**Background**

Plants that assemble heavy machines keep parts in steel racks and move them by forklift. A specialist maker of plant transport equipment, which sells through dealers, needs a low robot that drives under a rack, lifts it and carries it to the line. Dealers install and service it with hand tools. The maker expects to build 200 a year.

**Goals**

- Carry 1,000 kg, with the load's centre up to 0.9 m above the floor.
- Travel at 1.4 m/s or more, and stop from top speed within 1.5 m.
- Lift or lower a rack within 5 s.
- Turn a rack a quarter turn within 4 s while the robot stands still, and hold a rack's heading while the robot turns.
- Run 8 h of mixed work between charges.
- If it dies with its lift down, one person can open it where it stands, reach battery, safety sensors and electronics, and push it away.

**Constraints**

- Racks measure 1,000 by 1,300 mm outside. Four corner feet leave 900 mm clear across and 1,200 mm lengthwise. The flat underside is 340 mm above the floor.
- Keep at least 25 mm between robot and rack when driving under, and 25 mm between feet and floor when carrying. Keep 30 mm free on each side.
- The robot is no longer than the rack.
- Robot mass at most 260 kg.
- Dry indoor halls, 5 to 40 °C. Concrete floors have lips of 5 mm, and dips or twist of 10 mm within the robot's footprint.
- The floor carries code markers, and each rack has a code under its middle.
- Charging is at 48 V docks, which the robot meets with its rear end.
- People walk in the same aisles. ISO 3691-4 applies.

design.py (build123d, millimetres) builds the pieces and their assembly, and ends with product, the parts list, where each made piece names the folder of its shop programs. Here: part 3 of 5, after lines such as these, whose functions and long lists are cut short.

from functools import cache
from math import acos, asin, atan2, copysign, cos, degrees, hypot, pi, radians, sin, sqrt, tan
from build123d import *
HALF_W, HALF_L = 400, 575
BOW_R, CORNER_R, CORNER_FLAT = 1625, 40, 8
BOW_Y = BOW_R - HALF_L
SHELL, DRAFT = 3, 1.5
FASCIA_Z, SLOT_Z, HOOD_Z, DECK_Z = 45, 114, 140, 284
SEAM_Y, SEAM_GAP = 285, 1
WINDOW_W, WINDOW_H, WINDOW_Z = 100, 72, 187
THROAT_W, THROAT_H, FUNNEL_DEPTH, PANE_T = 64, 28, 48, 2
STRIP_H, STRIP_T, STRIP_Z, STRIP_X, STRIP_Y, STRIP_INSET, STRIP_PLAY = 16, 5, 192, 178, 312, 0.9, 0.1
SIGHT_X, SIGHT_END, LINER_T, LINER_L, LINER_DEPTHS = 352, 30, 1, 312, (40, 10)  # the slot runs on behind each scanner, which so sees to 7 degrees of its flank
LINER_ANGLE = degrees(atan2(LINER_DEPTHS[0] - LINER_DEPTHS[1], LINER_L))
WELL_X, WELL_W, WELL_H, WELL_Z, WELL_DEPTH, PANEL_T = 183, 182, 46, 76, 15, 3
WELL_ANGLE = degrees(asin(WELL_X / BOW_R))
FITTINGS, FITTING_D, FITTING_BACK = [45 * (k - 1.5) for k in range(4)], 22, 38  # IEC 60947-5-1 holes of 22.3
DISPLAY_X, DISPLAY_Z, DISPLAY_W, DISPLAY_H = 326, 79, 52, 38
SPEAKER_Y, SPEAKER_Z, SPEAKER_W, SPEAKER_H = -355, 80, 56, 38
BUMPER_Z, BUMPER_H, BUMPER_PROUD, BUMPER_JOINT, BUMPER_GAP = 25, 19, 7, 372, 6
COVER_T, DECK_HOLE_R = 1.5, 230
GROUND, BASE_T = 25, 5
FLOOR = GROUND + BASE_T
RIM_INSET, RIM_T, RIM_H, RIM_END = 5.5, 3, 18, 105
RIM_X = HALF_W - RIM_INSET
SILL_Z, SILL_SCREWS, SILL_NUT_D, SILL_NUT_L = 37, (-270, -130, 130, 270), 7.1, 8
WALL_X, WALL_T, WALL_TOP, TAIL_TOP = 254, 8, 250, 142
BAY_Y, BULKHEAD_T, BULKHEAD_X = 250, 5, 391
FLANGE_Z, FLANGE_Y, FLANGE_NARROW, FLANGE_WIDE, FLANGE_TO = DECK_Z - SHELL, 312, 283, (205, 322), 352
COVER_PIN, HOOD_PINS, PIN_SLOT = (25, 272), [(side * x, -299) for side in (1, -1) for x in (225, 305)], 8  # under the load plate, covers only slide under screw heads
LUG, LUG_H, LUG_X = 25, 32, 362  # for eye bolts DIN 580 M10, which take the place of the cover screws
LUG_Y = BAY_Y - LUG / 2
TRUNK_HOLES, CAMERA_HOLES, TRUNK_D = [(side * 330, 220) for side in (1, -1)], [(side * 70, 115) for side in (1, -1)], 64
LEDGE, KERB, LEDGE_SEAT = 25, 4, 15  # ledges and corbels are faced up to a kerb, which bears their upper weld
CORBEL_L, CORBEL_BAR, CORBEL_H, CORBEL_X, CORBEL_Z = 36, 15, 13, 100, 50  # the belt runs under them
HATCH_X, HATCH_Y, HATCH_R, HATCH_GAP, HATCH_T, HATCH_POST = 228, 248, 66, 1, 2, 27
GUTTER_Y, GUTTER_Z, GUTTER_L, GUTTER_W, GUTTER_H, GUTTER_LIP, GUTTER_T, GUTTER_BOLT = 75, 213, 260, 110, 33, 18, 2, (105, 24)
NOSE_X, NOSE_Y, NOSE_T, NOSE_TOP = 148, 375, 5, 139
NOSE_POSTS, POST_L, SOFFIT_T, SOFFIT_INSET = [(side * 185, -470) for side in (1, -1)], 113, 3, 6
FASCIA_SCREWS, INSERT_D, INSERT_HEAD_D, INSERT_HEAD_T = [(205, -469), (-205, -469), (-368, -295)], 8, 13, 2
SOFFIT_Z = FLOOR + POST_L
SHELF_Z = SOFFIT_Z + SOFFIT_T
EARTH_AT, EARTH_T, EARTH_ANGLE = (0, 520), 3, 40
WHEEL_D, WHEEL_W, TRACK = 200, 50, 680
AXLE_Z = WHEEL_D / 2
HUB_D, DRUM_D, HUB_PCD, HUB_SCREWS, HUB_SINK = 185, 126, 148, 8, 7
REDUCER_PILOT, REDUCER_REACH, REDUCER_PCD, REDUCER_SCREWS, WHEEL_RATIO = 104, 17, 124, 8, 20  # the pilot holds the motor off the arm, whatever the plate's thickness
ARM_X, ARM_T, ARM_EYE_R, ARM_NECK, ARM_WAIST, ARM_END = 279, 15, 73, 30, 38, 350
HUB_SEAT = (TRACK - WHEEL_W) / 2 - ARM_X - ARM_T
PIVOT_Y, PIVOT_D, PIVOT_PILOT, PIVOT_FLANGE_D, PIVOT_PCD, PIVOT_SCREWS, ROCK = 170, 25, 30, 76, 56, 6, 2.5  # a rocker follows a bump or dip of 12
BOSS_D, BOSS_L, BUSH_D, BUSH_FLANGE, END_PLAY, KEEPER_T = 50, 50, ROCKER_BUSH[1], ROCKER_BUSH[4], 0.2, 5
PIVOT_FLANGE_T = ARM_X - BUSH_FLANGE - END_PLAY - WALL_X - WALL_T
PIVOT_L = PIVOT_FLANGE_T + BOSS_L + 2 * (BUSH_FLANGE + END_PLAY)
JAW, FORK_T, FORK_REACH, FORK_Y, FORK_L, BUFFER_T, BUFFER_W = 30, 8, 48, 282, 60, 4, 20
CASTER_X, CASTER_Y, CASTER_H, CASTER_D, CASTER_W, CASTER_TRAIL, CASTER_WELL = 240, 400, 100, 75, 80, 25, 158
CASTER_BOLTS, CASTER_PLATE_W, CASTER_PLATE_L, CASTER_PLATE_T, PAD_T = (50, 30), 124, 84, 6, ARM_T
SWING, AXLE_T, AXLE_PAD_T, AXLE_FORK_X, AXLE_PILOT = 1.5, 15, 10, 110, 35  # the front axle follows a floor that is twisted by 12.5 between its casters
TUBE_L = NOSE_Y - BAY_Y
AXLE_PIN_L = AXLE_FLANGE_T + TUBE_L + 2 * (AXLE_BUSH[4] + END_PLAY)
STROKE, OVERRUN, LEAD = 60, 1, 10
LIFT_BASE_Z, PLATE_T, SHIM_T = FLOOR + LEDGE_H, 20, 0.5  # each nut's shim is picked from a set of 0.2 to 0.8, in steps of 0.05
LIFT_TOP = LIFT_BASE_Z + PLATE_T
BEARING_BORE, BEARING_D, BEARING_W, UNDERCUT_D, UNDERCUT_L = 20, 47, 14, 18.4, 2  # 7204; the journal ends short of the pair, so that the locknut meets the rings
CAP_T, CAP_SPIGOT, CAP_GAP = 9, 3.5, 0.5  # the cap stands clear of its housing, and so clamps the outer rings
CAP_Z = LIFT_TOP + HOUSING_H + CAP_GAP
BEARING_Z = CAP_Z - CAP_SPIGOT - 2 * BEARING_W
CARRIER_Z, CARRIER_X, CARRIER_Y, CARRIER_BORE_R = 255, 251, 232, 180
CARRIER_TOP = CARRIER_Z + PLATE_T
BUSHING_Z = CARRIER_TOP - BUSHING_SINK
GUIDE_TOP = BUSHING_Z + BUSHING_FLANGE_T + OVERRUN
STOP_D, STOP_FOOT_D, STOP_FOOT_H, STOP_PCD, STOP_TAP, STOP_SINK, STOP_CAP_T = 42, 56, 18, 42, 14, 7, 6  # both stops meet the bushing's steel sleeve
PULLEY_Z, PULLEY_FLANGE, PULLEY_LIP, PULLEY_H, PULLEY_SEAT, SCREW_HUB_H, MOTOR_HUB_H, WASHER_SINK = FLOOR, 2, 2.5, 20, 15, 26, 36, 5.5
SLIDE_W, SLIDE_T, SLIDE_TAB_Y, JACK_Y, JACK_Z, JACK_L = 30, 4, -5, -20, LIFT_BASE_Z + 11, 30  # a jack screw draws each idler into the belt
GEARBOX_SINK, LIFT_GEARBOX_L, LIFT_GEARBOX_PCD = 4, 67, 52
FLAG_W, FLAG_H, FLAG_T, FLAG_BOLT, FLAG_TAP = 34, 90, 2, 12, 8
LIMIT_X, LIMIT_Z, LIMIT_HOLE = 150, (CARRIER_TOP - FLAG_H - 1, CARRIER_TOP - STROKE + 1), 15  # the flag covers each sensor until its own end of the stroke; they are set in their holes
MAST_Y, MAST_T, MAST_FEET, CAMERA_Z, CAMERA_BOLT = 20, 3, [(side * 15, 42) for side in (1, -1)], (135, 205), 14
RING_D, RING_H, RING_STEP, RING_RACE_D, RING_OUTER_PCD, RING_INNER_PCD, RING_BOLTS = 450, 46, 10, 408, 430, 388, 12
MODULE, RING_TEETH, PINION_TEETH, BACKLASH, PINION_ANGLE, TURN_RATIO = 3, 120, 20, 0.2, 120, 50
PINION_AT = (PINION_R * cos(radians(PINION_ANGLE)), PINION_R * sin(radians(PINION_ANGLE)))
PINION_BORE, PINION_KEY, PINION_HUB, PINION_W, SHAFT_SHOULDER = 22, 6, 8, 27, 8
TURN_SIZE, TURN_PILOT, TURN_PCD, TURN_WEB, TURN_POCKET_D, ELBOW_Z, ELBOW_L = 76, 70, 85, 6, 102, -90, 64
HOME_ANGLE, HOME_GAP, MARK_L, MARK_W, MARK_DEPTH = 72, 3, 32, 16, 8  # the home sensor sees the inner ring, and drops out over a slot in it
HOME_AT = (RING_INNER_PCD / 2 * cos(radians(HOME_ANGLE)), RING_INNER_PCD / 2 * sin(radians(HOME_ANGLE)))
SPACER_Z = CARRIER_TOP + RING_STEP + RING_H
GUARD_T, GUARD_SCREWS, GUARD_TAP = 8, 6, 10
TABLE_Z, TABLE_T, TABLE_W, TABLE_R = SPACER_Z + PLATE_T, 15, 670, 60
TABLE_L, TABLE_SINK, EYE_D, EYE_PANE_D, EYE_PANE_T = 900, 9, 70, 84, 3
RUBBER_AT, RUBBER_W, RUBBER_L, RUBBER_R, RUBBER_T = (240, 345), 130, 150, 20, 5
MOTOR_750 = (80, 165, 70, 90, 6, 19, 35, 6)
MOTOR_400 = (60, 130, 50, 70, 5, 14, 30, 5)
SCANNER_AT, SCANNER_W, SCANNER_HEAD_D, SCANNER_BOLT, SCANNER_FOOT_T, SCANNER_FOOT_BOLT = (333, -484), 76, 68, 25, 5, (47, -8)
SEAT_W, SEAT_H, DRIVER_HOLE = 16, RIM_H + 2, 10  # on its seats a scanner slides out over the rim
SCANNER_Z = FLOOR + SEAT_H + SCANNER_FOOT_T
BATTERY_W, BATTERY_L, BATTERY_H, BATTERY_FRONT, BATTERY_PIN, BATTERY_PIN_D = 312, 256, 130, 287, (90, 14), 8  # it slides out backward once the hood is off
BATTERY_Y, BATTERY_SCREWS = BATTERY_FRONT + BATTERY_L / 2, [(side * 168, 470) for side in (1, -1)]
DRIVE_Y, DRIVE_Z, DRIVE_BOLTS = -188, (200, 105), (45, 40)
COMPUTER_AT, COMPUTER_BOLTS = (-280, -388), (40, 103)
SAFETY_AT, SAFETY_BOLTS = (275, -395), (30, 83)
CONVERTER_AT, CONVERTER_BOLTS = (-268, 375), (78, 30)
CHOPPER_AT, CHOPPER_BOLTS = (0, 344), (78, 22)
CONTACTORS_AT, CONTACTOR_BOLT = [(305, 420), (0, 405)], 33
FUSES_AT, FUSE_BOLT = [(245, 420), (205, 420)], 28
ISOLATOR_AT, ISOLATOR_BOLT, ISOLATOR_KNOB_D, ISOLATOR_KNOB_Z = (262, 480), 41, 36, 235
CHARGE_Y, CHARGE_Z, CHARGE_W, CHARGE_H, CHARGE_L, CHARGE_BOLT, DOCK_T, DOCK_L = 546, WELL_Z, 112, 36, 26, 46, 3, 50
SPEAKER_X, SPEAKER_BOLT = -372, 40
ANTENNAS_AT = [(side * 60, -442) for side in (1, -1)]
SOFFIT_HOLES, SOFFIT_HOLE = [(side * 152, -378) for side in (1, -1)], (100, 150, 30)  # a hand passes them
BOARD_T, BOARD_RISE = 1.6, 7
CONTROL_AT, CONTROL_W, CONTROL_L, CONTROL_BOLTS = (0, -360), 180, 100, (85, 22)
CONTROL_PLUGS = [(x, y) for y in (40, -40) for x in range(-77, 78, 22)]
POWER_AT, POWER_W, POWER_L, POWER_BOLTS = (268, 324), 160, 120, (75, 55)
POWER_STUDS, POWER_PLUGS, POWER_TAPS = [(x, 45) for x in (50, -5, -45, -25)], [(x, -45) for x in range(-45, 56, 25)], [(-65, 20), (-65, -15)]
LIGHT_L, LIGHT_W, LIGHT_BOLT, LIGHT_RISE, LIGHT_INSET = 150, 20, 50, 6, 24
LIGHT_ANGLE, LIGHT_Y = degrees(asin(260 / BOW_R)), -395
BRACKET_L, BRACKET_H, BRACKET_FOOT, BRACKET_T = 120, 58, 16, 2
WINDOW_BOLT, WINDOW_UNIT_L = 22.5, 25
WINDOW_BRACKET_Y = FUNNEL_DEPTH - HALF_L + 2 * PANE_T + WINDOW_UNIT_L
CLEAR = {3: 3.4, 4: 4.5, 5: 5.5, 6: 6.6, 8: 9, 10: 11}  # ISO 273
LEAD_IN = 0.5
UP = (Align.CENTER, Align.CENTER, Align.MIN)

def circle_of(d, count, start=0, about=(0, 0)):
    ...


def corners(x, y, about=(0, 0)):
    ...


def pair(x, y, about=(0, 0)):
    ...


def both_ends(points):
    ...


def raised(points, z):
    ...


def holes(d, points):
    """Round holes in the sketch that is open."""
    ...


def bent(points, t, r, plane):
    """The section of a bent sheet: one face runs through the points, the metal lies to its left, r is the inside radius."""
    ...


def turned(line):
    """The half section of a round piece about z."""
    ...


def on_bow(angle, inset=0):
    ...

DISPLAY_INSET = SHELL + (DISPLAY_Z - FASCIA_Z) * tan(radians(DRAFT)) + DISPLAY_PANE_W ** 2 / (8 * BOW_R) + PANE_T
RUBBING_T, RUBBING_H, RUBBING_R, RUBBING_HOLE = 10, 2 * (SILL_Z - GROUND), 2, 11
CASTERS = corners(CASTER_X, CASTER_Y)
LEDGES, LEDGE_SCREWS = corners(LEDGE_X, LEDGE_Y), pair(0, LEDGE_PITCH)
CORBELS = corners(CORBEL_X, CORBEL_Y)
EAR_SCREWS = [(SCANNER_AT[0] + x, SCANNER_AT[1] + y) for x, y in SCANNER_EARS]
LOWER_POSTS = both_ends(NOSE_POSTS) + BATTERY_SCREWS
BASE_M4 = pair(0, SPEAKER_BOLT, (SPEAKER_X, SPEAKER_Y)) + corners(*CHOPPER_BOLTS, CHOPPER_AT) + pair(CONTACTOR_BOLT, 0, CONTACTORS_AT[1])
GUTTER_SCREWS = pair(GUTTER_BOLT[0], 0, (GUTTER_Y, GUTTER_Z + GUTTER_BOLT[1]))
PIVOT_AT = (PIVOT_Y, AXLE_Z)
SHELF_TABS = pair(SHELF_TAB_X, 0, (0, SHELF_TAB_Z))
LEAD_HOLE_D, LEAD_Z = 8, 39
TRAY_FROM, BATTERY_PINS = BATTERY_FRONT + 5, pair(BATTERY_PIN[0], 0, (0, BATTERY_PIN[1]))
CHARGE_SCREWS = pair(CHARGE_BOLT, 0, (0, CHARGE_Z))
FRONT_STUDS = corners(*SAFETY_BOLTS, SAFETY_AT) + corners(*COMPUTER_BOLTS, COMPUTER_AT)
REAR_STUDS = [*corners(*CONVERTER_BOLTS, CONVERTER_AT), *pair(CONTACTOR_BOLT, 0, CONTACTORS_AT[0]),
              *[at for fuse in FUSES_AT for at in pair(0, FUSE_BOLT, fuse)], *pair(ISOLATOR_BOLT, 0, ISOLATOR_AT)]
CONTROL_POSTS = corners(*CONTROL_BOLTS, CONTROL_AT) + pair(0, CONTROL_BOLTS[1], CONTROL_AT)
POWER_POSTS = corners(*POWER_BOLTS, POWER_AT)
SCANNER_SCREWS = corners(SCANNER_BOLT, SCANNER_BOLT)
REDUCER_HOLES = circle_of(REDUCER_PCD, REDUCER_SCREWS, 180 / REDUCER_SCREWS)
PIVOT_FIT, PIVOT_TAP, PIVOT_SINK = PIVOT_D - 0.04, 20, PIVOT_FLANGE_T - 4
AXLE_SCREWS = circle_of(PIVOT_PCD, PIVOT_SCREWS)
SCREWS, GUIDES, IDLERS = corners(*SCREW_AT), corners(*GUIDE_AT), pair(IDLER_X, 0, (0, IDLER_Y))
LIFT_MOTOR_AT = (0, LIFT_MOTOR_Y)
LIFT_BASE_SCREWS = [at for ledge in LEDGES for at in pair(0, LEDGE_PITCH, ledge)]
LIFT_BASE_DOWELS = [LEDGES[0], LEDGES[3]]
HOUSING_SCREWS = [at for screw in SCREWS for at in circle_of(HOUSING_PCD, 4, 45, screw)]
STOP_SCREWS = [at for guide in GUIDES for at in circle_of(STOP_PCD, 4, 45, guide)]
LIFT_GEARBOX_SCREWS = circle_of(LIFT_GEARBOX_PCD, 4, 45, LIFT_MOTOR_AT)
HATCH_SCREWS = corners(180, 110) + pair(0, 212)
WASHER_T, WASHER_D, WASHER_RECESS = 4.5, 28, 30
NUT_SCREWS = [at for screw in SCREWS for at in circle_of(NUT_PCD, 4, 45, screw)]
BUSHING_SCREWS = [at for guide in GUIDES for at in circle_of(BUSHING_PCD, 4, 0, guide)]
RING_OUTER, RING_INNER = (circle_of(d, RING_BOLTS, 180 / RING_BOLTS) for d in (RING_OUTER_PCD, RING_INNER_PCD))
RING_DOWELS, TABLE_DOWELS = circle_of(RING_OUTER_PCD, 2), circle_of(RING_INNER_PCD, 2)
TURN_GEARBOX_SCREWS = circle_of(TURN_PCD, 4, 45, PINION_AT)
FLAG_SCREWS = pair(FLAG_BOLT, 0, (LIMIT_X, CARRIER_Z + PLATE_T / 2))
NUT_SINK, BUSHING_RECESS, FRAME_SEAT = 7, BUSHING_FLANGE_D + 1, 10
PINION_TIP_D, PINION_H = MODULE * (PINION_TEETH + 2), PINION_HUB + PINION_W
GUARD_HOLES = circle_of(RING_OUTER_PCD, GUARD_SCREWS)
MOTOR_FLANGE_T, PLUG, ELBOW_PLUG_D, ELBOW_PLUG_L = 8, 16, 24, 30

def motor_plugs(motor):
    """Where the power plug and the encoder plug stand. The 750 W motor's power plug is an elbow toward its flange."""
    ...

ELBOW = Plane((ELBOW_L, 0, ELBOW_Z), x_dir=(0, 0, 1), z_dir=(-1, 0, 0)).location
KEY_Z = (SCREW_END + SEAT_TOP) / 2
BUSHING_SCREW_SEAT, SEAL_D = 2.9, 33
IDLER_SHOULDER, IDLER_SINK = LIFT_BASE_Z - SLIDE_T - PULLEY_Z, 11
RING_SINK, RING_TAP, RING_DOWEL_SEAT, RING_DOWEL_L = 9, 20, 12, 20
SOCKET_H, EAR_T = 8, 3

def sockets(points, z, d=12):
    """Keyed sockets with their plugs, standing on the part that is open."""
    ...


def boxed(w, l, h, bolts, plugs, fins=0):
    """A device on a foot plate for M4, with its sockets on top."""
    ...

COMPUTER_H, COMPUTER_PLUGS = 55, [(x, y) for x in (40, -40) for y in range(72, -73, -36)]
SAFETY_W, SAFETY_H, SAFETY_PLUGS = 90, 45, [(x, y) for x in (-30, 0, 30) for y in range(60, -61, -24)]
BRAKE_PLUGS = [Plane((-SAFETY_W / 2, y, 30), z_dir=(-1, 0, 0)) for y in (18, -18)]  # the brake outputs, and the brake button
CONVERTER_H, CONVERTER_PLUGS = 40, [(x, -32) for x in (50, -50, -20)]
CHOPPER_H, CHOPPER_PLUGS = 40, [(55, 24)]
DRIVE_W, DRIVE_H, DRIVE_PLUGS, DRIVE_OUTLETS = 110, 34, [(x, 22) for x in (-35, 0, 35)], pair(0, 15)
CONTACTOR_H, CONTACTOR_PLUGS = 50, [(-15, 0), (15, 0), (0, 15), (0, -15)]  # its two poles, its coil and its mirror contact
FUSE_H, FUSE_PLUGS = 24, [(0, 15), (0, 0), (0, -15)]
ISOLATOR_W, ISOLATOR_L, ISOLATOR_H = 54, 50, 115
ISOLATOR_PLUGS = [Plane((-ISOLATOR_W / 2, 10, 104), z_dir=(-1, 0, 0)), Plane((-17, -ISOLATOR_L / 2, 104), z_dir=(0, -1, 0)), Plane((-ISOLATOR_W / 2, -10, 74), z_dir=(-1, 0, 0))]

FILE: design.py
@cache
def make_fuse_holder(tap):
    """With a tap, its fused end has two posts."""
    return boxed(24, 44, FUSE_H, pair(0, FUSE_BOLT), FUSE_PLUGS if tap else FUSE_PLUGS[::2])


@cache
def make_isolator():
    reach = sqrt(BOW_R ** 2 - ISOLATOR_AT[0] ** 2) - BOW_Y - ISOLATOR_AT[1] - 5  # the handle stays behind the bumper
    with BuildPart() as switch:
        add(boxed(ISOLATOR_W, ISOLATOR_L, ISOLATOR_H, pair(ISOLATOR_BOLT, 0), []))
        with Locations(*ISOLATOR_PLUGS):
            Cylinder(6, SOCKET_H, align=UP)
        with BuildSketch(Plane((0, 0, ISOLATOR_KNOB_Z - SHELF_Z), x_dir=(-1, 0, 0), z_dir=(0, 1, 0))):
            Circle(ISOLATOR_KNOB_D / 2)
        extrude(amount=reach)
        with Locations((0, reach, ISOLATOR_KNOB_Z - SHELF_Z)):
            Box(8, 18, ISOLATOR_KNOB_D - 4)
    return switch.part


BATTERY_PLUGS = [(1, 10, 104), (1, -45, 104), (-1, -95, 104)]  # side, place and height of plus, minus and the BMS's data


@cache
def make_battery():
    with BuildPart() as pack:
        Box(BATTERY_W, BATTERY_L, BATTERY_H, align=UP)
        fillet(pack.edges(), 3)
        with Locations(*[(side * BATTERY_W / 2, y, z) for side, y, z in BATTERY_PLUGS]):
            Box(2 * SOCKET_H, 22, 18)
        with Locations(*[(x, -BATTERY_L / 2, z) for x, z in BATTERY_PINS]):
            Cylinder(BATTERY_PIN_D / 2, 20, rotation=(90, 0, 0))
        with BuildSketch():
            with Locations((0, BATTERY_SCREWS[0][1] - BATTERY_Y)):
                RectangleRounded(2 * BATTERY_SCREWS[0][0] + 16, 30, 4)
            holes(CLEAR[5], [(x, y - BATTERY_Y) for x, y in BATTERY_SCREWS])
        extrude(amount=EAR_T)
        with Locations(*[(x, BATTERY_L / 2, BATTERY_H - 40) for x, _ in pair(80, 0)]):
            Box(90, 40, 28, mode=Mode.SUBTRACT)  # grips
    return pack.part


SCANNER_H, SCANNER_PLUG = SLOT_Z - SHELL - 3 - SCANNER_Z, (22, SCANNER_W / 2 + SOCKET_H, 15)


@cache
def make_scanner():
    top = SOFFIT_Z - 2 - SCANNER_Z
    with BuildPart() as scanner:
        with BuildSketch():
            RectangleRounded(SCANNER_W, SCANNER_W, 12)
        extrude(amount=SCANNER_H)
        revolve(turned([(0, 0), (SCANNER_HEAD_D, 0), (SCANNER_HEAD_D, SCANNER_H + 9), (SCANNER_HEAD_D - 6, SCANNER_H + 9), (SCANNER_HEAD_D, top - 5), (SCANNER_HEAD_D, top, 1), (0, top)]), Axis.Z)
        with Locations((0, -SCANNER_W / 2, SCANNER_H - 20)):
            Box(32, 2, 14, mode=Mode.SUBTRACT)  # status display
        with Locations((SCANNER_PLUG[0], SCANNER_W / 2, SCANNER_PLUG[2])):
            Box(14, 2 * SOCKET_H, 14)
        with Locations(*SCANNER_SCREWS):
            Hole(4 / 2, 12)
    return scanner.part


@cache
def make_code_camera():
    """It looks along +z, with a ring light round its lens."""
    with BuildPart() as camera:
        Box(2 * MAST_Y, 2 * MAST_Y, 44)
        fillet(camera.edges().filter_by(Axis.Z), 3)
        revolve(turned([(0, 22), (36, 22), (36, 32, 1), (18, 32), (14, 28), (0, 28)]), Axis.Z)
        with Locations((0, -MAST_Y, 0)):
            Box(14, 2 * SOCKET_H, 14)
        with Locations(*[Pos(x, MAST_Y, 0) * Rot(-90, 0, 0) for x, _ in pair(CAMERA_BOLT, 0)]):
            Hole(3 / 2, 7)
    return camera.part


WINDOW_UNIT_W = 90


@cache
def make_depth_camera():
    with BuildPart() as camera:
        with BuildSketch():
            RectangleRounded(WINDOW_UNIT_W, 30, 8)
        extrude(amount=WINDOW_UNIT_L)
        with Locations(*pair(WINDOW_BOLT, 0)):
            Hole(3 / 2, 7)
        with Locations(*[(x, 0, WINDOW_UNIT_L) for x in (-22, 0, 22)]):
            Hole(6, 1.5)
        with Locations((-WINDOW_UNIT_W / 2, 0, WINDOW_UNIT_L / 2)):
            Box(2 * SOCKET_H, 10, 14)
    return camera.part


CHARGE_POLE_X, CHARGE_SINK = 24, 12
CHARGE_PLUGS = [(x, 0) for x in (-CHARGE_POLE_X, CHARGE_POLE_X, 0)]  # plus, minus and the pilot pins


@cache
def make_charge_contacts():
    """Two sprung poles, and between them two shorter pilot pins, which close last and open first."""
    with BuildPart() as block:
        with BuildSketch():
            RectangleRounded(CHARGE_W, CHARGE_H, 5)
        extrude(amount=CHARGE_L)
        with Locations(*raised(pair(CHARGE_BOLT, 0), CHARGE_L)):
            CounterBoreHole(CLEAR[6] / 2, 5.5, CHARGE_SINK)
        with Locations(*raised(CHARGE_PLUGS[:2], CHARGE_L)):
            Box(18, 26, 6, align=UP)
        with Locations(*raised(pair(0, 8), CHARGE_L)):
            Cylinder(3, 3, align=UP)
        sockets(CHARGE_PLUGS, -SOCKET_H)
    return block.part


SENSOR_L = 50


@cache
def make_sensor():
    """An inductive sensor M12 x 1; z = 0 is its face."""
    with BuildPart() as sensor:
        revolve(turned([(0, -SENSOR_L), (9, -SENSOR_L), (9, 4 - SENSOR_L), (12, 4 - SENSOR_L), (12, 0, LEAD_IN), (0, 0)]), Axis.Z)
    return sensor.part


ANTENNA_STUD = 14


@cache
def make_antenna():
    with BuildPart() as antenna:
        revolve(turned([(0, -ANTENNA_STUD), (12, -ANTENNA_STUD, LEAD_IN), (12, 0), (22, 0), (22, 8, 1), (13, 8), (10, 95), (7, 98), (0, 98)]), Axis.Z)
    return antenna.part


SPEAKER_TOP, SPEAKER_PLUG = SPEAKER_Z + SPEAKER_H / 2 + 4 - FLOOR, (12, -SPEAKER_W / 2 - 4, 30)


@cache
def make_speaker():
    with BuildPart() as speaker:
        with BuildSketch():
            RectangleRounded(20, 2 * SPEAKER_BOLT + 12, 3)
            holes(CLEAR[4], pair(0, SPEAKER_BOLT))
        extrude(amount=EAR_T)
        Box(36, SPEAKER_W + 8, SPEAKER_TOP, align=UP)
        with Locations(*[(-18, 0, SPEAKER_Z - FLOOR + z) for z in range(-12, 13, 6)]):
            Box(4, SPEAKER_W - 8, 3, mode=Mode.SUBTRACT)
        with Locations(SPEAKER_PLUG):
            Box(10, 2 * SOCKET_H, 10)
    return speaker.part


@cache
def make_earth_strap():
    """Its tip drags on the floor."""
    drop = GROUND - EARTH_T * cos(radians(EARTH_ANGLE))
    with BuildPart() as strap:
        extrude(bent([(14 + drop / tan(radians(EARTH_ANGLE)), -drop), (14, 0), (-10, 0)], EARTH_T, 4, Plane.YZ), 10, both=True)
        Hole(CLEAR[5] / 2, EARTH_T)
    return strap.part


FITTING_THREAD = 14


def fitting(head):
    """A panel fitting: head is its outline above the panel."""
    with BuildPart() as unit:
        revolve(turned([(0, -FITTING_BACK), (FITTING_D - 2, -FITTING_BACK, 1), (FITTING_D - 2, -FITTING_THREAD), (FITTING_D, -FITTING_THREAD), (FITTING_D, 0), *head]), Axis.Z)
    return unit.part


BEZEL = [(28, 0), (28, 5, 1), (22, 5)]


@cache
def make_push_button():
    return fitting([*BEZEL, (22, 3), (21, 3), (21, 7, 1), (0, 7)])


@cache
def make_stop_button():
    return fitting([*BEZEL, (18, 5), (18, 10), (32, 10), (32, 17), (26, 20), (0, 21)])


@cache
def make_selector():
    with BuildPart() as switch:
        add(fitting([*BEZEL, (22, 7), (0, 7)]))
        with BuildSketch():
            SlotOverall(24, 7, rotation=135)
        extrude(amount=17)
    return switch.part


@cache
def make_key_switch():
    with BuildPart() as switch:
        add(fitting([*BEZEL, (22, 9, 1), (0, 9)]))
        with BuildSketch():
            SlotOverall(22, 4, rotation=60)
        extrude(amount=21)
    return switch.part


@cache
def make_capped_socket():
    with BuildPart() as socket:
        add(fitting([(30, 0), (30, 3), (24, 3), (24, 5), (29, 5), (29, 15, 2), (0, 15)]))
        with Locations((0, -14, 9)):
            Box(8, 10, 4)
    return socket.part


@cache
def make_blanking_plug():
    with BuildPart() as plug:
        revolve(turned([(0, -FITTING_THREAD), (FITTING_D, -FITTING_THREAD, LEAD_IN), (FITTING_D, 0), (28, 0), (28, 3, 1), (0, 3)]), Axis.Z)
    return plug.part


# ======== Where the copies stand. Of a pair, the robot's left (+x) or its front comes first.

FLIP, OVER = Rot(180, 0, 0), Rot(0, 180, 0)
SIDES, ENDS = (1, -1), (Location(), Rot(0, 0, 180))


def level(points, z, turn=Location()):
    return [Pos(x, y, z) * turn for x, y in points]


def on(frames, places):
    return [frame * place for frame in frames for place in places]


def sideways(x, y, z):
    """Left and right, with z pointing outward."""
    return [Plane((side * x, y, z), x_dir=(0, side, 0), z_dir=(side, 0, 0)).location for side in SIDES]


def upright(x, t, z=0):
    """Left and right places of a plate that stands lengthwise."""
    return [Plane((face, 0, z), x_dir=(0, 1, 0), z_dir=(1, 0, 0)).location for face in (x, -x - t)]


def facing(points, y, way):
    """Places (x, z) on a cross wall, with z pointing forward (-1) or back (1)."""
    return [Plane((x, y, z), x_dir=(1, 0, 0), z_dir=(0, way, 0)).location for x, z in points]


def bowed(angle, z, inset=0):
    """On the bowed front, with z pointing outward."""
    return Pos(*on_bow(angle, inset), z) * Rot(0, 0, angle) * Rot(90, 0, 0)


def motor_screws(motors, motor):
    return on(motors, level(circle_of(motor[3], 4, 45), -MOTOR_FLANGE_T, FLIP))


AXLES = sideways(ARM_X + ARM_T, 0, AXLE_Z)
WHEEL_MOTORS, HUBS = [axle * Pos(0, 0, -REDUCER_REACH) * Rot(0, 0, 90 * side) for axle, side in zip(AXLES, SIDES)], on(AXLES, [Pos(0, 0, HUB_SEAT)])
PIVOTS, BOSSES = sideways(WALL_X + WALL_T, *PIVOT_AT), sideways(ARM_X, *PIVOT_AT)
AXLE_PIN, TUBE = facing([(0, AXLE_Z)], AXLE_T / 2 - CASTER_Y, 1), facing([(0, AXLE_Z)], -NOSE_Y, 1)
PIN_ENDS = on(PIVOTS, [Pos(0, 0, PIVOT_L)]) + on(AXLE_PIN, [Pos(0, 0, AXLE_PIN_L)])
FORKS = [Pos(side * (WALL_X + WALL_T), FORK_Y, AXLE_Z) * turn for side, turn in zip(SIDES, ENDS)] + level(pair(AXLE_FORK_X, 0, (0, -NOSE_Y)), AXLE_Z, Rot(0, 0, -90))
CASTER_HOLES = [corners(*CASTER_BOLTS, at) for at in CASTERS]
LIFT_GEARBOX = Pos(*LIFT_MOTOR_AT, LIFT_TOP - GEARBOX_SINK) * FLIP
LIFT_MOTOR = LIFT_GEARBOX * Pos(0, 0, -LIFT_GEARBOX_L) * Rot(0, 0, 90)
TURN_GEARBOX = Pos(*PINION_AT, CARRIER_TOP - TURN_WEB)
TURN_MOTOR = TURN_GEARBOX * ELBOW * Rot(0, 0, 180)
PINION = TURN_GEARBOX * Rot(0, 0, PINION_ANGLE) * Pos(0, 0, SHAFT_SHOULDER)
END_WASHERS = [*level(SCREWS + [LIFT_MOTOR_AT], PULLEY_Z + WASHER_SINK, FLIP), PINION * Pos(0, 0, PINION_H)]
LIMITS = [(LIMIT_X, z) for z in LIMIT_Z]
DRIVES = [sideways(WALL_X + WALL_T, DRIVE_Y, z)[k] * ENDS[k] for k in (0, 1) for z in DRIVE_Z]
PANELS = [bowed(-WELL_ANGLE, WELL_Z), bowed(WELL_ANGLE, WELL_Z), ENDS[1] * bowed(-WELL_ANGLE, WELL_Z)]
SEATS = on(PANELS, [Pos(x, 0, -WELL_DEPTH) for x in FITTINGS])
WINDOW = bowed(0, WINDOW_Z)
WINDOW_UNIT = WINDOW * Pos(0, 0, -HALF_L - WINDOW_BRACKET_Y)
LIGHT_BRACKETS = on(ENDS, [place for side in SIDES for place in (Pos(*on_bow(side * LIGHT_ANGLE, LIGHT_INSET), SHELF_Z) * Rot(0, 0, side * LIGHT_ANGLE),
                                                                 Pos(side * (HALF_W - LIGHT_INSET), LIGHT_Y, SHELF_Z) * Rot(0, 0, side * 90))])
LIGHTS = on(LIGHT_BRACKETS, [Pos(0, -LIGHT_RISE, STRIP_Z - SHELF_Z) * Rot(90, 0, 0)])
BOARD_Z, HATCH_Z = SHELF_Z + BOARD_RISE, LIFT_BASE_Z - HATCH_POST - HATCH_T
JACKS = [(x, JACK_Z) for x, _ in IDLERS]

places = {
    "Base plate": [Pos(0, 0, GROUND)],
    "Side wall": upright(WALL_X, WALL_T),
    "Front bulkhead": ENDS[:1],
    "Rear bulkhead": ENDS[1:],
    "Ledge": [Pos(x, y, FLOOR) * ENDS[x < 0] for x, y in LEDGES],
    "Corbel": [Pos(x, y, CORBEL_Z) * Rot(0, 0, copysign(90, y)) for x, y in CORBELS],
    "Lifting lug": level(corners(LUG_X, LUG_Y), FLANGE_Z - LUG_H),
    "Nose wall": ENDS[:1],
    "Axle tube": TUBE,
    "Scanner seat": level(both_ends(EAR_SCREWS), FLOOR),
    "Rim": ENDS,
    "Battery tray": ENDS[:1],
    "Dock bracket": ENDS[:1],
    "Wall grommet": facing(TRUNK_HOLES + CAMERA_HOLES, -BAY_Y, -1) + facing(TRUNK_HOLES, BAY_Y, 1),
    "Earth strap": [Pos(*EARTH_AT, GROUND)],
    "Earth screw": level([EARTH_AT], GROUND - EARTH_T, FLIP),

    "Pivot pin": PIVOTS,
    "Pivot screw": on(PIVOTS, level(circle_of(PIVOT_PCD, PIVOT_SCREWS), PIVOT_FLANGE_T - PIVOT_SINK)),
    "Axle bush": on(TUBE, [FLIP, Pos(0, 0, TUBE_L)]),
    "Axle pin": AXLE_PIN,
    "Front axle": facing([(0, AXLE_Z)], AXLE_T / 2 - CASTER_Y, -1),
    "Axle pad": [Pos(*caster, CASTER_H) * turn for caster, turn in zip(CASTERS[:2], ENDS)],
    "Axle screw": on(AXLE_PIN, level(AXLE_SCREWS, -AXLE_T, FLIP)),
    "Keeper": PIN_ENDS,
    "Keeper screw": on(PIN_ENDS, [Pos(0, 0, KEEPER_T)]),
    "Stop fork": FORKS,
    "Buffer": on(FORKS, [Pos(2 * FORK_T + BUFFER_W / 2 + 0.5, 0, z) for z in (-JAW, JAW - BUFFER_T)]),
    "Gutter": [Pos(side * (WALL_X + WALL_T), GUTTER_Y, GUTTER_Z) * turn for side, turn in zip(SIDES, ENDS)],
    "Gutter screw": [sideways(WALL_X + WALL_T + GUTTER_T, *at)[k] for k in (0, 1) for at in GUTTER_SCREWS],
    "Rocker arm": upright(ARM_X, ARM_T, AXLE_Z),
    "Rocker boss": BOSSES,
    "Rocker bush": on(BOSSES, [FLIP, Pos(0, 0, BOSS_L)]),
    "Caster pad": [Pos(*CASTERS[2], CASTER_H), Pos(*CASTERS[3], CASTER_H + PAD_T) * OVER],
    "Reducer spindle": AXLES,
    "Reducer drum": AXLES,
    "Reducer sun": WHEEL_MOTORS,
    "Reducer screw": on(WHEEL_MOTORS, level(REDUCER_HOLES, REDUCER_REACH - ARM_T, FLIP)),
    "Wheel motor": WHEEL_MOTORS,
    "Wheel rotor": WHEEL_MOTORS,
    "Wheel motor screw": motor_screws(WHEEL_MOTORS, MOTOR_750),
    "Wheel hub": HUBS,
    "Tread": HUBS,
    "Hub screw": on(HUBS, level(circle_of(HUB_PCD, HUB_SCREWS), WHEEL_W - HUB_SINK)),
    "Caster plate": level(CASTERS, 0),
    "Caster fork": level(CASTERS, 0),
    "Caster wheels": [Pos(x, y + CASTER_TRAIL, CASTER_D / 2) * Rot(0, 90, 0) for x, y in CASTERS],
    "Front caster screw": level(CASTER_HOLES[0] + CASTER_HOLES[1], CASTER_H - CASTER_PLATE_T, FLIP),
    "Rear caster screw": level(CASTER_HOLES[2] + CASTER_HOLES[3], CASTER_H - CASTER_PLATE_T, FLIP),

    "Lift base": [Pos(0, 0, LIFT_BASE_Z)],
    "Base dowel": level(LIFT_BASE_DOWELS, LIFT_BASE_Z - LEDGE_SEAT),
    "Base screw": level(LIFT_BASE_SCREWS, LIFT_TOP),
    "Corbel screw": level(CORBELS, LIFT_TOP),
    "Bearing housing": level(SCREWS, LIFT_TOP),
    "Bearing cap": level(SCREWS, CAP_Z),
    "Housing screw": level(HOUSING_SCREWS, CAP_Z + CAP_T),
    "Inner race": on(level(SCREWS, BEARING_Z), [Pos(0, 0, BEARING_W), Location()]),
    "Outer race": on(level(SCREWS, BEARING_Z), [Pos(0, 0, BEARING_W), Location()]),
    "Locknut": level(SCREWS, BEARING_Z),
    "Ball screw": level(SCREWS, 0),
    "Ball nut": level(SCREWS, CARRIER_Z - SHIM_T),
    "Nut shim": level(SCREWS, CARRIER_Z - SHIM_T),
    "Nut screw": level(NUT_SCREWS, CARRIER_TOP - NUT_SINK),
    "Key": level(SCREWS, KEY_Z),
    "Screw pulley": level(SCREWS, PULLEY_Z),
    "Motor pulley": level([LIFT_MOTOR_AT], PULLEY_Z),
    "End washer": END_WASHERS,
    "End screw": on(END_WASHERS, [Pos(0, 0, WASHER_T)]),
    "Idler stud": level(IDLERS, PULLEY_Z),
    "Idler roller": level(IDLERS, PULLEY_Z),
    "Idler slide": level(IDLERS, 0),
    "Idler screw": level(IDLERS, PULLEY_Z + IDLER_SINK, FLIP),
    "Idler nut": level(IDLERS, LIFT_TOP),
    "Jack screw": facing(JACKS, JACK_Y + JACK_L, 1),
    "Jack nut": facing(JACKS, SLIDE_TAB_Y + SLIDE_T, 1),
    "Belt": [Pos(0, 0, PULLEY_Z + PULLEY_FLANGE + 0.2)],
    "Lift gearbox": [LIFT_GEARBOX],
    "Lift shaft": [LIFT_GEARBOX],
    "Lift sun": [LIFT_MOTOR],
    "Lift gearbox screw": level(LIFT_GEARBOX_SCREWS, LIFT_BASE_Z, FLIP),
    "Servo motor": [LIFT_MOTOR, TURN_MOTOR],
    "Servo rotor": [LIFT_MOTOR, TURN_MOTOR],
    "Servo screw": motor_screws([LIFT_MOTOR, TURN_MOTOR], MOTOR_400),
    "Guide post": level(GUIDES, LIFT_TOP),
    "Post screw": level(GUIDES, LIFT_BASE_Z, FLIP),
    "Stop tube": level(GUIDES, LIFT_TOP),
    "Tube screw": level(STOP_SCREWS, LIFT_BASE_Z + STOP_SINK, FLIP),
    "Stop cap": level(GUIDES, GUIDE_TOP),
    "Cap screw": level(GUIDES, GUIDE_TOP + STOP_CAP_T),
    "Hatch post": level(HATCH_SCREWS, LIFT_BASE_Z, FLIP),
    "Hatch": [Pos(0, 0, HATCH_Z)],
    "Hatch screw": level(HATCH_SCREWS, HATCH_Z, FLIP),
    "Camera mast": [Pos(0, 0, LIFT_TOP)],
    "Mast screw": level(MAST_FEET, LIFT_TOP + MAST_T),
    "Code camera": [Pos(0, 0, CAMERA_Z[0]) * OVER, Pos(0, 0, CAMERA_Z[1])],
    "Camera screw": facing([at for z in CAMERA_Z for at in pair(CAMERA_BOLT, 0, (0, z))], MAST_Y + MAST_T, 1),
    "Lift frame": [Pos(0, 0, CARRIER_Z)],
    "Bushing": level(GUIDES, BUSHING_Z),
    "Bushing screw": level(BUSHING_SCREWS, BUSHING_Z + BUSHING_SCREW_SEAT),
    "Limit flag": facing([(0, 0)], -CARRIER_Y, -1),
    "Flag screw": facing(FLAG_SCREWS, -CARRIER_Y - FLAG_T, -1),
    "Sensor": facing(LIMITS, -CARRIER_Y - FLAG_T - 2, 1) + level([HOME_AT], CARRIER_TOP + RING_STEP - HOME_GAP),
    "Sensor nut": facing(LIMITS, -BAY_Y - BULKHEAD_T, -1) + level([HOME_AT], CARRIER_Z, FLIP) + facing(LIMITS, -BAY_Y, 1),

    "Outer ring": [Pos(0, 0, CARRIER_TOP)],
    "Inner ring": [Pos(0, 0, CARRIER_TOP)],
    "Ring dowel": level(RING_DOWELS, CARRIER_TOP + RING_DOWEL_SEAT - RING_DOWEL_L),
    "Ring screw": level(RING_OUTER, CARRIER_TOP + RING_H - RING_SINK),
    "Turn gearbox": [TURN_GEARBOX],
    "Turn shaft": [TURN_GEARBOX * Rot(0, 0, PINION_ANGLE)],
    "Turn sun": [TURN_MOTOR],
    "Turn gearbox screw": level(TURN_GEARBOX_SCREWS, CARRIER_TOP),
    "Pinion": [PINION],
    "Table spacer": [Pos(0, 0, SPACER_Z)],
    "Guard ring": [Pos(0, 0, SPACER_Z - GUARD_T)],
    "Guard screw": level(GUARD_HOLES, SPACER_Z - GUARD_T, FLIP),
    "Table dowel": level(TABLE_DOWELS, SPACER_Z - RING_DOWEL_SEAT),
    "Load plate": [Pos(0, 0, TABLE_Z)],
    "Table screw": level(RING_INNER, TABLE_Z + TABLE_T - TABLE_SINK),
    "Eye pane": [Pos(0, 0, TABLE_Z + TABLE_T - EYE_PANE_T - 1), Pos(0, 0, HATCH_Z + HATCH_T)],
    "Load pad": level(corners(*RUBBER_AT), TABLE_Z + TABLE_T),

    "Battery": [Pos(0, BATTERY_Y, SHELF_Z)],
    "Battery screw": level(BATTERY_SCREWS, SHELF_Z + EAR_T),
    "Servo drive": DRIVES,
    "Drive screw": on(DRIVES, level(corners(*DRIVE_BOLTS), EAR_T)),
    "Brake chopper": level([CHOPPER_AT], FLOOR),
    "Speaker": [Pos(SPEAKER_X, SPEAKER_Y, FLOOR)],
    "Foot screw": level(BASE_M4, FLOOR + EAR_T),
    "Scanner foot": on(ENDS, level([SCANNER_AT], FLOOR + SEAT_H)),
    "Scanner": on(ENDS, level([SCANNER_AT], SCANNER_Z)),
    "Scanner screw": on(ENDS, level(corners(SCANNER_BOLT, SCANNER_BOLT, SCANNER_AT), FLOOR + SEAT_H, FLIP)),
    "Scanner foot screw": level(both_ends(EAR_SCREWS), SCANNER_Z),
    "Lower post": level(LOWER_POSTS, FLOOR),
    "Upper post": level(both_ends(NOSE_POSTS), SHELF_Z),
    "Front soffit": [Pos(0, 0, SOFFIT_Z)],
    "Rear soffit": [Pos(0, 0, SOFFIT_Z)],
    "Soffit screw": on(ENDS, facing(SHELF_TABS, -BAY_Y - BULKHEAD_T - SOFFIT_T, -1)),
    "Soffit grommet": level(SOFFIT_HOLES, SOFFIT_Z),
    "Bracket": [Pos(0, WINDOW_BRACKET_Y, SHELF_Z)] + LIGHT_BRACKETS,
    "Light standoff": on(LIGHTS, level(pair(LIGHT_BOLT, 0), -LIGHT_RISE - BRACKET_T)),
    "Light board": LIGHTS,
    "Light screw": on(LIGHTS, level(pair(LIGHT_BOLT, 0), BOARD_T)),
    "Depth camera": [WINDOW_UNIT],
    "Window screw": on([WINDOW_UNIT], level(pair(WINDOW_BOLT, 0), -BRACKET_T, FLIP)),
    "Charge contacts": facing([(0, CHARGE_Z)], CHARGE_Y, 1),
    "Contact screw": facing(CHARGE_SCREWS, CHARGE_Y + CHARGE_L - CHARGE_SINK, 1),
    "Board standoff": level(CONTROL_POSTS + POWER_POSTS, SOFFIT_Z),
    "Control board": level([CONTROL_AT], BOARD_Z),
    "Power board": level([POWER_AT], BOARD_Z),
    "Board screw": level(CONTROL_POSTS + POWER_POSTS, BOARD_Z + BOARD_T),
    "Stud": level(FRONT_STUDS + REAR_STUDS, SOFFIT_Z),
    "Stud nut": level(FRONT_STUDS + REAR_STUDS, SHELF_Z + EAR_T),
    "Safety controller": level([SAFETY_AT], SHELF_Z),
    "Computer": level([COMPUTER_AT], SHELF_Z),
    "Converter": level([CONVERTER_AT], SHELF_Z),
    "Contactor": level(CONTACTORS_AT[:1], SHELF_Z) + level(CONTACTORS_AT[1:], FLOOR),
    "Main fuse": level(FUSES_AT[:1], SHELF_Z),
    "Charge fuse": level(FUSES_AT[1:], SHELF_Z),
    "Isolator": level([ISOLATOR_AT], SHELF_Z),
    "Antenna": level(ANTENNAS_AT, SHELF_Z),
    "Antenna nut": level(ANTENNAS_AT, SOFFIT_Z, FLIP),

    "Front fascia": ENDS[:1],
    "Rear fascia": ENDS[1:],
    "Fascia insert": level(both_ends(FASCIA_SCREWS), SOFFIT_Z),
    "Fascia screw": level(both_ends(FASCIA_SCREWS), SHELF_Z),
    "Button panel": PANELS,

    "Display pane": on(ENDS, [bowed(degrees(asin(DISPLAY_X / (BOW_R - SHELL))), DISPLAY_Z, DISPLAY_INSET) * Rot(-DRAFT, 0, 0)]),
    "Service socket": [SEATS[0], SEATS[7]],
    "Reset button": [SEATS[1], SEATS[10]],
    "Brake button": [SEATS[2]],
    "Mode selector": [SEATS[3]],
    "Stop button": [SEATS[4], SEATS[11]],
    "Start button": [SEATS[5]],
    "Key switch": [SEATS[6]],
    "Blanking plug": SEATS[8:10],
    "Panel nut": on(SEATS, [Pos(0, 0, -PANEL_T) * FLIP]),
    "End bumper": on(ENDS, [Pos(0, 0, BUMPER_Z + BUMPER_H / 2)]),
    "Corner bumper": on(ENDS, [Pos(0, 0, BUMPER_Z + BUMPER_H / 2) * turn for turn in (Location(), OVER)]),
    "Front hood": ENDS[:1],
    "Rear hood": ENDS[1:],
    "Diffuser": on(ENDS, [Pos(0, 0, STRIP_Z) * turn for turn in (Location(), OVER)]),
    "Funnel": [WINDOW],
    "Window pane": [WINDOW * Pos(0, 0, -FUNNEL_DEPTH - PANE_T)],
    "Hood pin": level(both_ends(HOOD_PINS), FLANGE_Z),
    "Hood screw": level(both_ends(NOSE_POSTS), FLANGE_Z),
    "Side cover": ENDS,
    "Slot liner": on(ENDS, [Pos(RIM_X, SEAM_GAP - SEAM_Y) * Rot(0, 0, -LINER_ANGLE) * Pos(-LINER_DEPTHS[0], 0)]),
    "Cover pin": on(ENDS, level(pair(0, COVER_PIN[1], (COVER_PIN[0], 0)), FLANGE_Z)),
    "Cover screw": level(corners(LUG_X, LUG_Y), FLANGE_Z + COVER_T),
    "Sill nut": [sideways(RIM_X, y, SILL_Z)[k] * FLIP for k in (0, 1) for y in SILL_SCREWS],
    "Sill screw": [sideways(RIM_X + COVER_T, y, SILL_Z)[k] for k in (0, 1) for y in SILL_SCREWS],
    "Rubbing strip": upright(RIM_X + COVER_T, RUBBING_T),
}


def every(*pieces):
    """The names of all copies of these pieces."""
    return [f"{piece}-{k + 1}" for piece in pieces for k in range(len(places[piece]))]


def share(k, count, *pieces):
    """Of each piece's copies, the k-th of count equal lots."""
    return [name for piece in pieces for name in every(piece)[k * len(places[piece]) // count:(k + 1) * len(places[piece]) // count]]


# ======== Harness

BEND, BOW = 3.6, 37  # a cable's bend radius in diameters, and the bow between a rocker and the frame


def plug(place, at, way=(0, 0, 1), body="frame"):
    """Where a cable leaves a copy: its body, point and direction."""
    return [(body, (place * Pos(*at)).position, (place * Pos(*way)).position - place.position)]


def plugs(place, points, z):
    return [plug(place, (x, y, z)) for x, y in points]


def top_plugs(piece, points, h, copy=0):
    return plugs(places[piece][copy], points, h + SOCKET_H)


def motor_leads(place, motor, body):
    return [plug(place, (x, y + PLUG / 2, z), (0, 1, 0), body) for x, y, z in motor_plugs(motor)]


def loose(lead, by, way, body="frame"):
    """A lead with its next point: from one body to another it hangs in a bow that takes up their travel."""
    return lead + [(body, lead[-1][1] + Vector(by), Vector(way))]


BATTERY = [plug(places["Battery"][0], (side * (BATTERY_W / 2 + SOCKET_H), y, z), (side, 0, 0)) for side, y, z in BATTERY_PLUGS]
ISOLATOR = [plug(places["Isolator"][0] * face.location, (0, 0, SOCKET_H)) for face in ISOLATOR_PLUGS]
FUSE, CHOPPER = top_plugs("Main fuse", FUSE_PLUGS, FUSE_H), top_plugs("Brake chopper", CHOPPER_PLUGS, CHOPPER_H)
CHARGE_FUSE = top_plugs("Charge fuse", FUSE_PLUGS[::2], FUSE_H)
CONTACTOR, RELAY = (top_plugs("Contactor", CONTACTOR_PLUGS, CONTACTOR_H, k) for k in (0, 1))
CONVERTER, COMPUTER = top_plugs("Converter", CONVERTER_PLUGS, CONVERTER_H), top_plugs("Computer", COMPUTER_PLUGS, COMPUTER_H)
SAFETY, CONTROL = top_plugs("Safety controller", SAFETY_PLUGS, SAFETY_H), plugs(places["Control board"][0], CONTROL_PLUGS, BOARD_T)
STUD, OUTPUT, TAP = (plugs(places["Power board"][0], points, BOARD_T) for points in (POWER_STUDS, POWER_PLUGS, POWER_TAPS))
CHARGE = [plug(places["Charge contacts"][0], (x, y, -SOCKET_H), (0, 0, -1)) for x, y in CHARGE_PLUGS]
TURN_DRIVE, LEFT_DRIVE, LIFT_DRIVE, RIGHT_DRIVE = (
    plugs(place, DRIVE_PLUGS, DRIVE_H + SOCKET_H) + [plug(place, (DRIVE_W / 2 + SOCKET_H, y, DRIVE_H / 2), (1, 0, 0)) for _, y in DRIVE_OUTLETS] for place in DRIVES)
BRAKES, BRAKE_BUTTON = (plug(places["Safety controller"][0] * face.location, (0, 0, SOCKET_H)) for face in BRAKE_PLUGS)
WHEEL_POWER = [plug(place * Pos(*motor_plugs(MOTOR_750)[0]), (0, 0, ELBOW_PLUG_L), body=body) for place, body in zip(WHEEL_MOTORS, ("left rocker", "right rocker"))]
WHEEL_ENCODER = [loose(motor_leads(place, MOTOR_750, body)[1], (side * BOW, -BOW, drive[4][0][1].Z - AXLE_Z), (side, 0, 0))
                 for place, side, drive, body in zip(WHEEL_MOTORS, SIDES, (LEFT_DRIVE, RIGHT_DRIVE), ("left rocker", "right rocker"))]
LIFT_LEADS = motor_leads(LIFT_MOTOR, MOTOR_400, "frame")
TURN_LEADS = [loose(lead, by, (0, -1, 0)) for lead, by in zip(motor_leads(TURN_MOTOR, MOTOR_400, "lift"), ((0, -130, -STROKE / 2), (-15, -130, -STROKE / 2)))]
LIMIT = [plug(place, (0, 0, -SENSOR_L), (0, 0, -1)) for place in places["Sensor"][:2]]
HOME = loose(loose(loose(plug(places["Sensor"][2], (0, 0, -SENSOR_L), (0, 0, -1), "lift"), (0, -16, -16), (0, -1, 0), "lift"), (0, -95, 0), (0, -1, 0), "lift"), (-15, -130, -STROKE / 2), (0, -1, 0))
FITTING = [plug(seat, (0, 0, -FITTING_BACK), (0, 0, -1)) for seat in SEATS]
SCANNER = [plug(place, SCANNER_PLUG, (0, 1, 0)) for place in places["Scanner"]]
BUMPER = [plug(end, (0, RIM_INSET - HALF_L, LEAD_Z), (0, 1, 0)) for end in ENDS]
ANTENNA = [plug(place, (0, 0, -ANTENNA_STUD), (0, 0, -1)) for place in places["Antenna"]]
CAMERA = [plug(place, (0, -MAST_Y - SOCKET_H, 0), (0, -1, 0)) for place in places["Code camera"]]
DEPTH_CAMERA = plug(WINDOW_UNIT, (-WINDOW_UNIT_W / 2 - SOCKET_H, 0, WINDOW_UNIT_L / 2), (-1, 0, 0))
SPEAKER = plug(places["Speaker"][0] * Pos(*SPEAKER_PLUG), (0, -SOCKET_H, 0), (0, -1, 0))
LIGHT = [[plug(place, (side * LIGHT_L / 2, 0, BOARD_T + 2), (side, 0, 0)) for side in (-1, 1)] for place in LIGHTS]


def cable(d, colour, start, end, *way):
    """A cable from plug to plug, bent round the corners of its way; without any it hangs in one bow."""
    way = [Vector(corner) for corner in way]
    for k, (_, at, out) in ((0, start[-1]), (-1, end[-1])) if way else ():
        way[k] = at + out * (way[k] - at).dot(out)
    through, points = list(start), [start[-1][1], *way, end[-1][1]]
    for before, corner, after in zip(points, points[1:], points[2:]):
        into, onward = (corner - before).normalized(), (after - corner).normalized()
        half = radians(into.get_angle(onward)) / 2
        reach, rise = BEND * d * tan(half), BEND * d * (1 / cos(half) - 1)
        through += [("frame", corner - into * reach, into), ("frame", corner + (onward - into).normalized() * rise, (into + onward).normalized()), ("frame", corner + onward * reach, onward)]
    through += [(body, at, -out) for body, at, out in end[::-1]]
    return {"d": d, "finish": f"{colour} rubber", "through": [[body, [round(v, 2) for v in at], [round(v, 3) for v in out]] for body, at, out in through]}
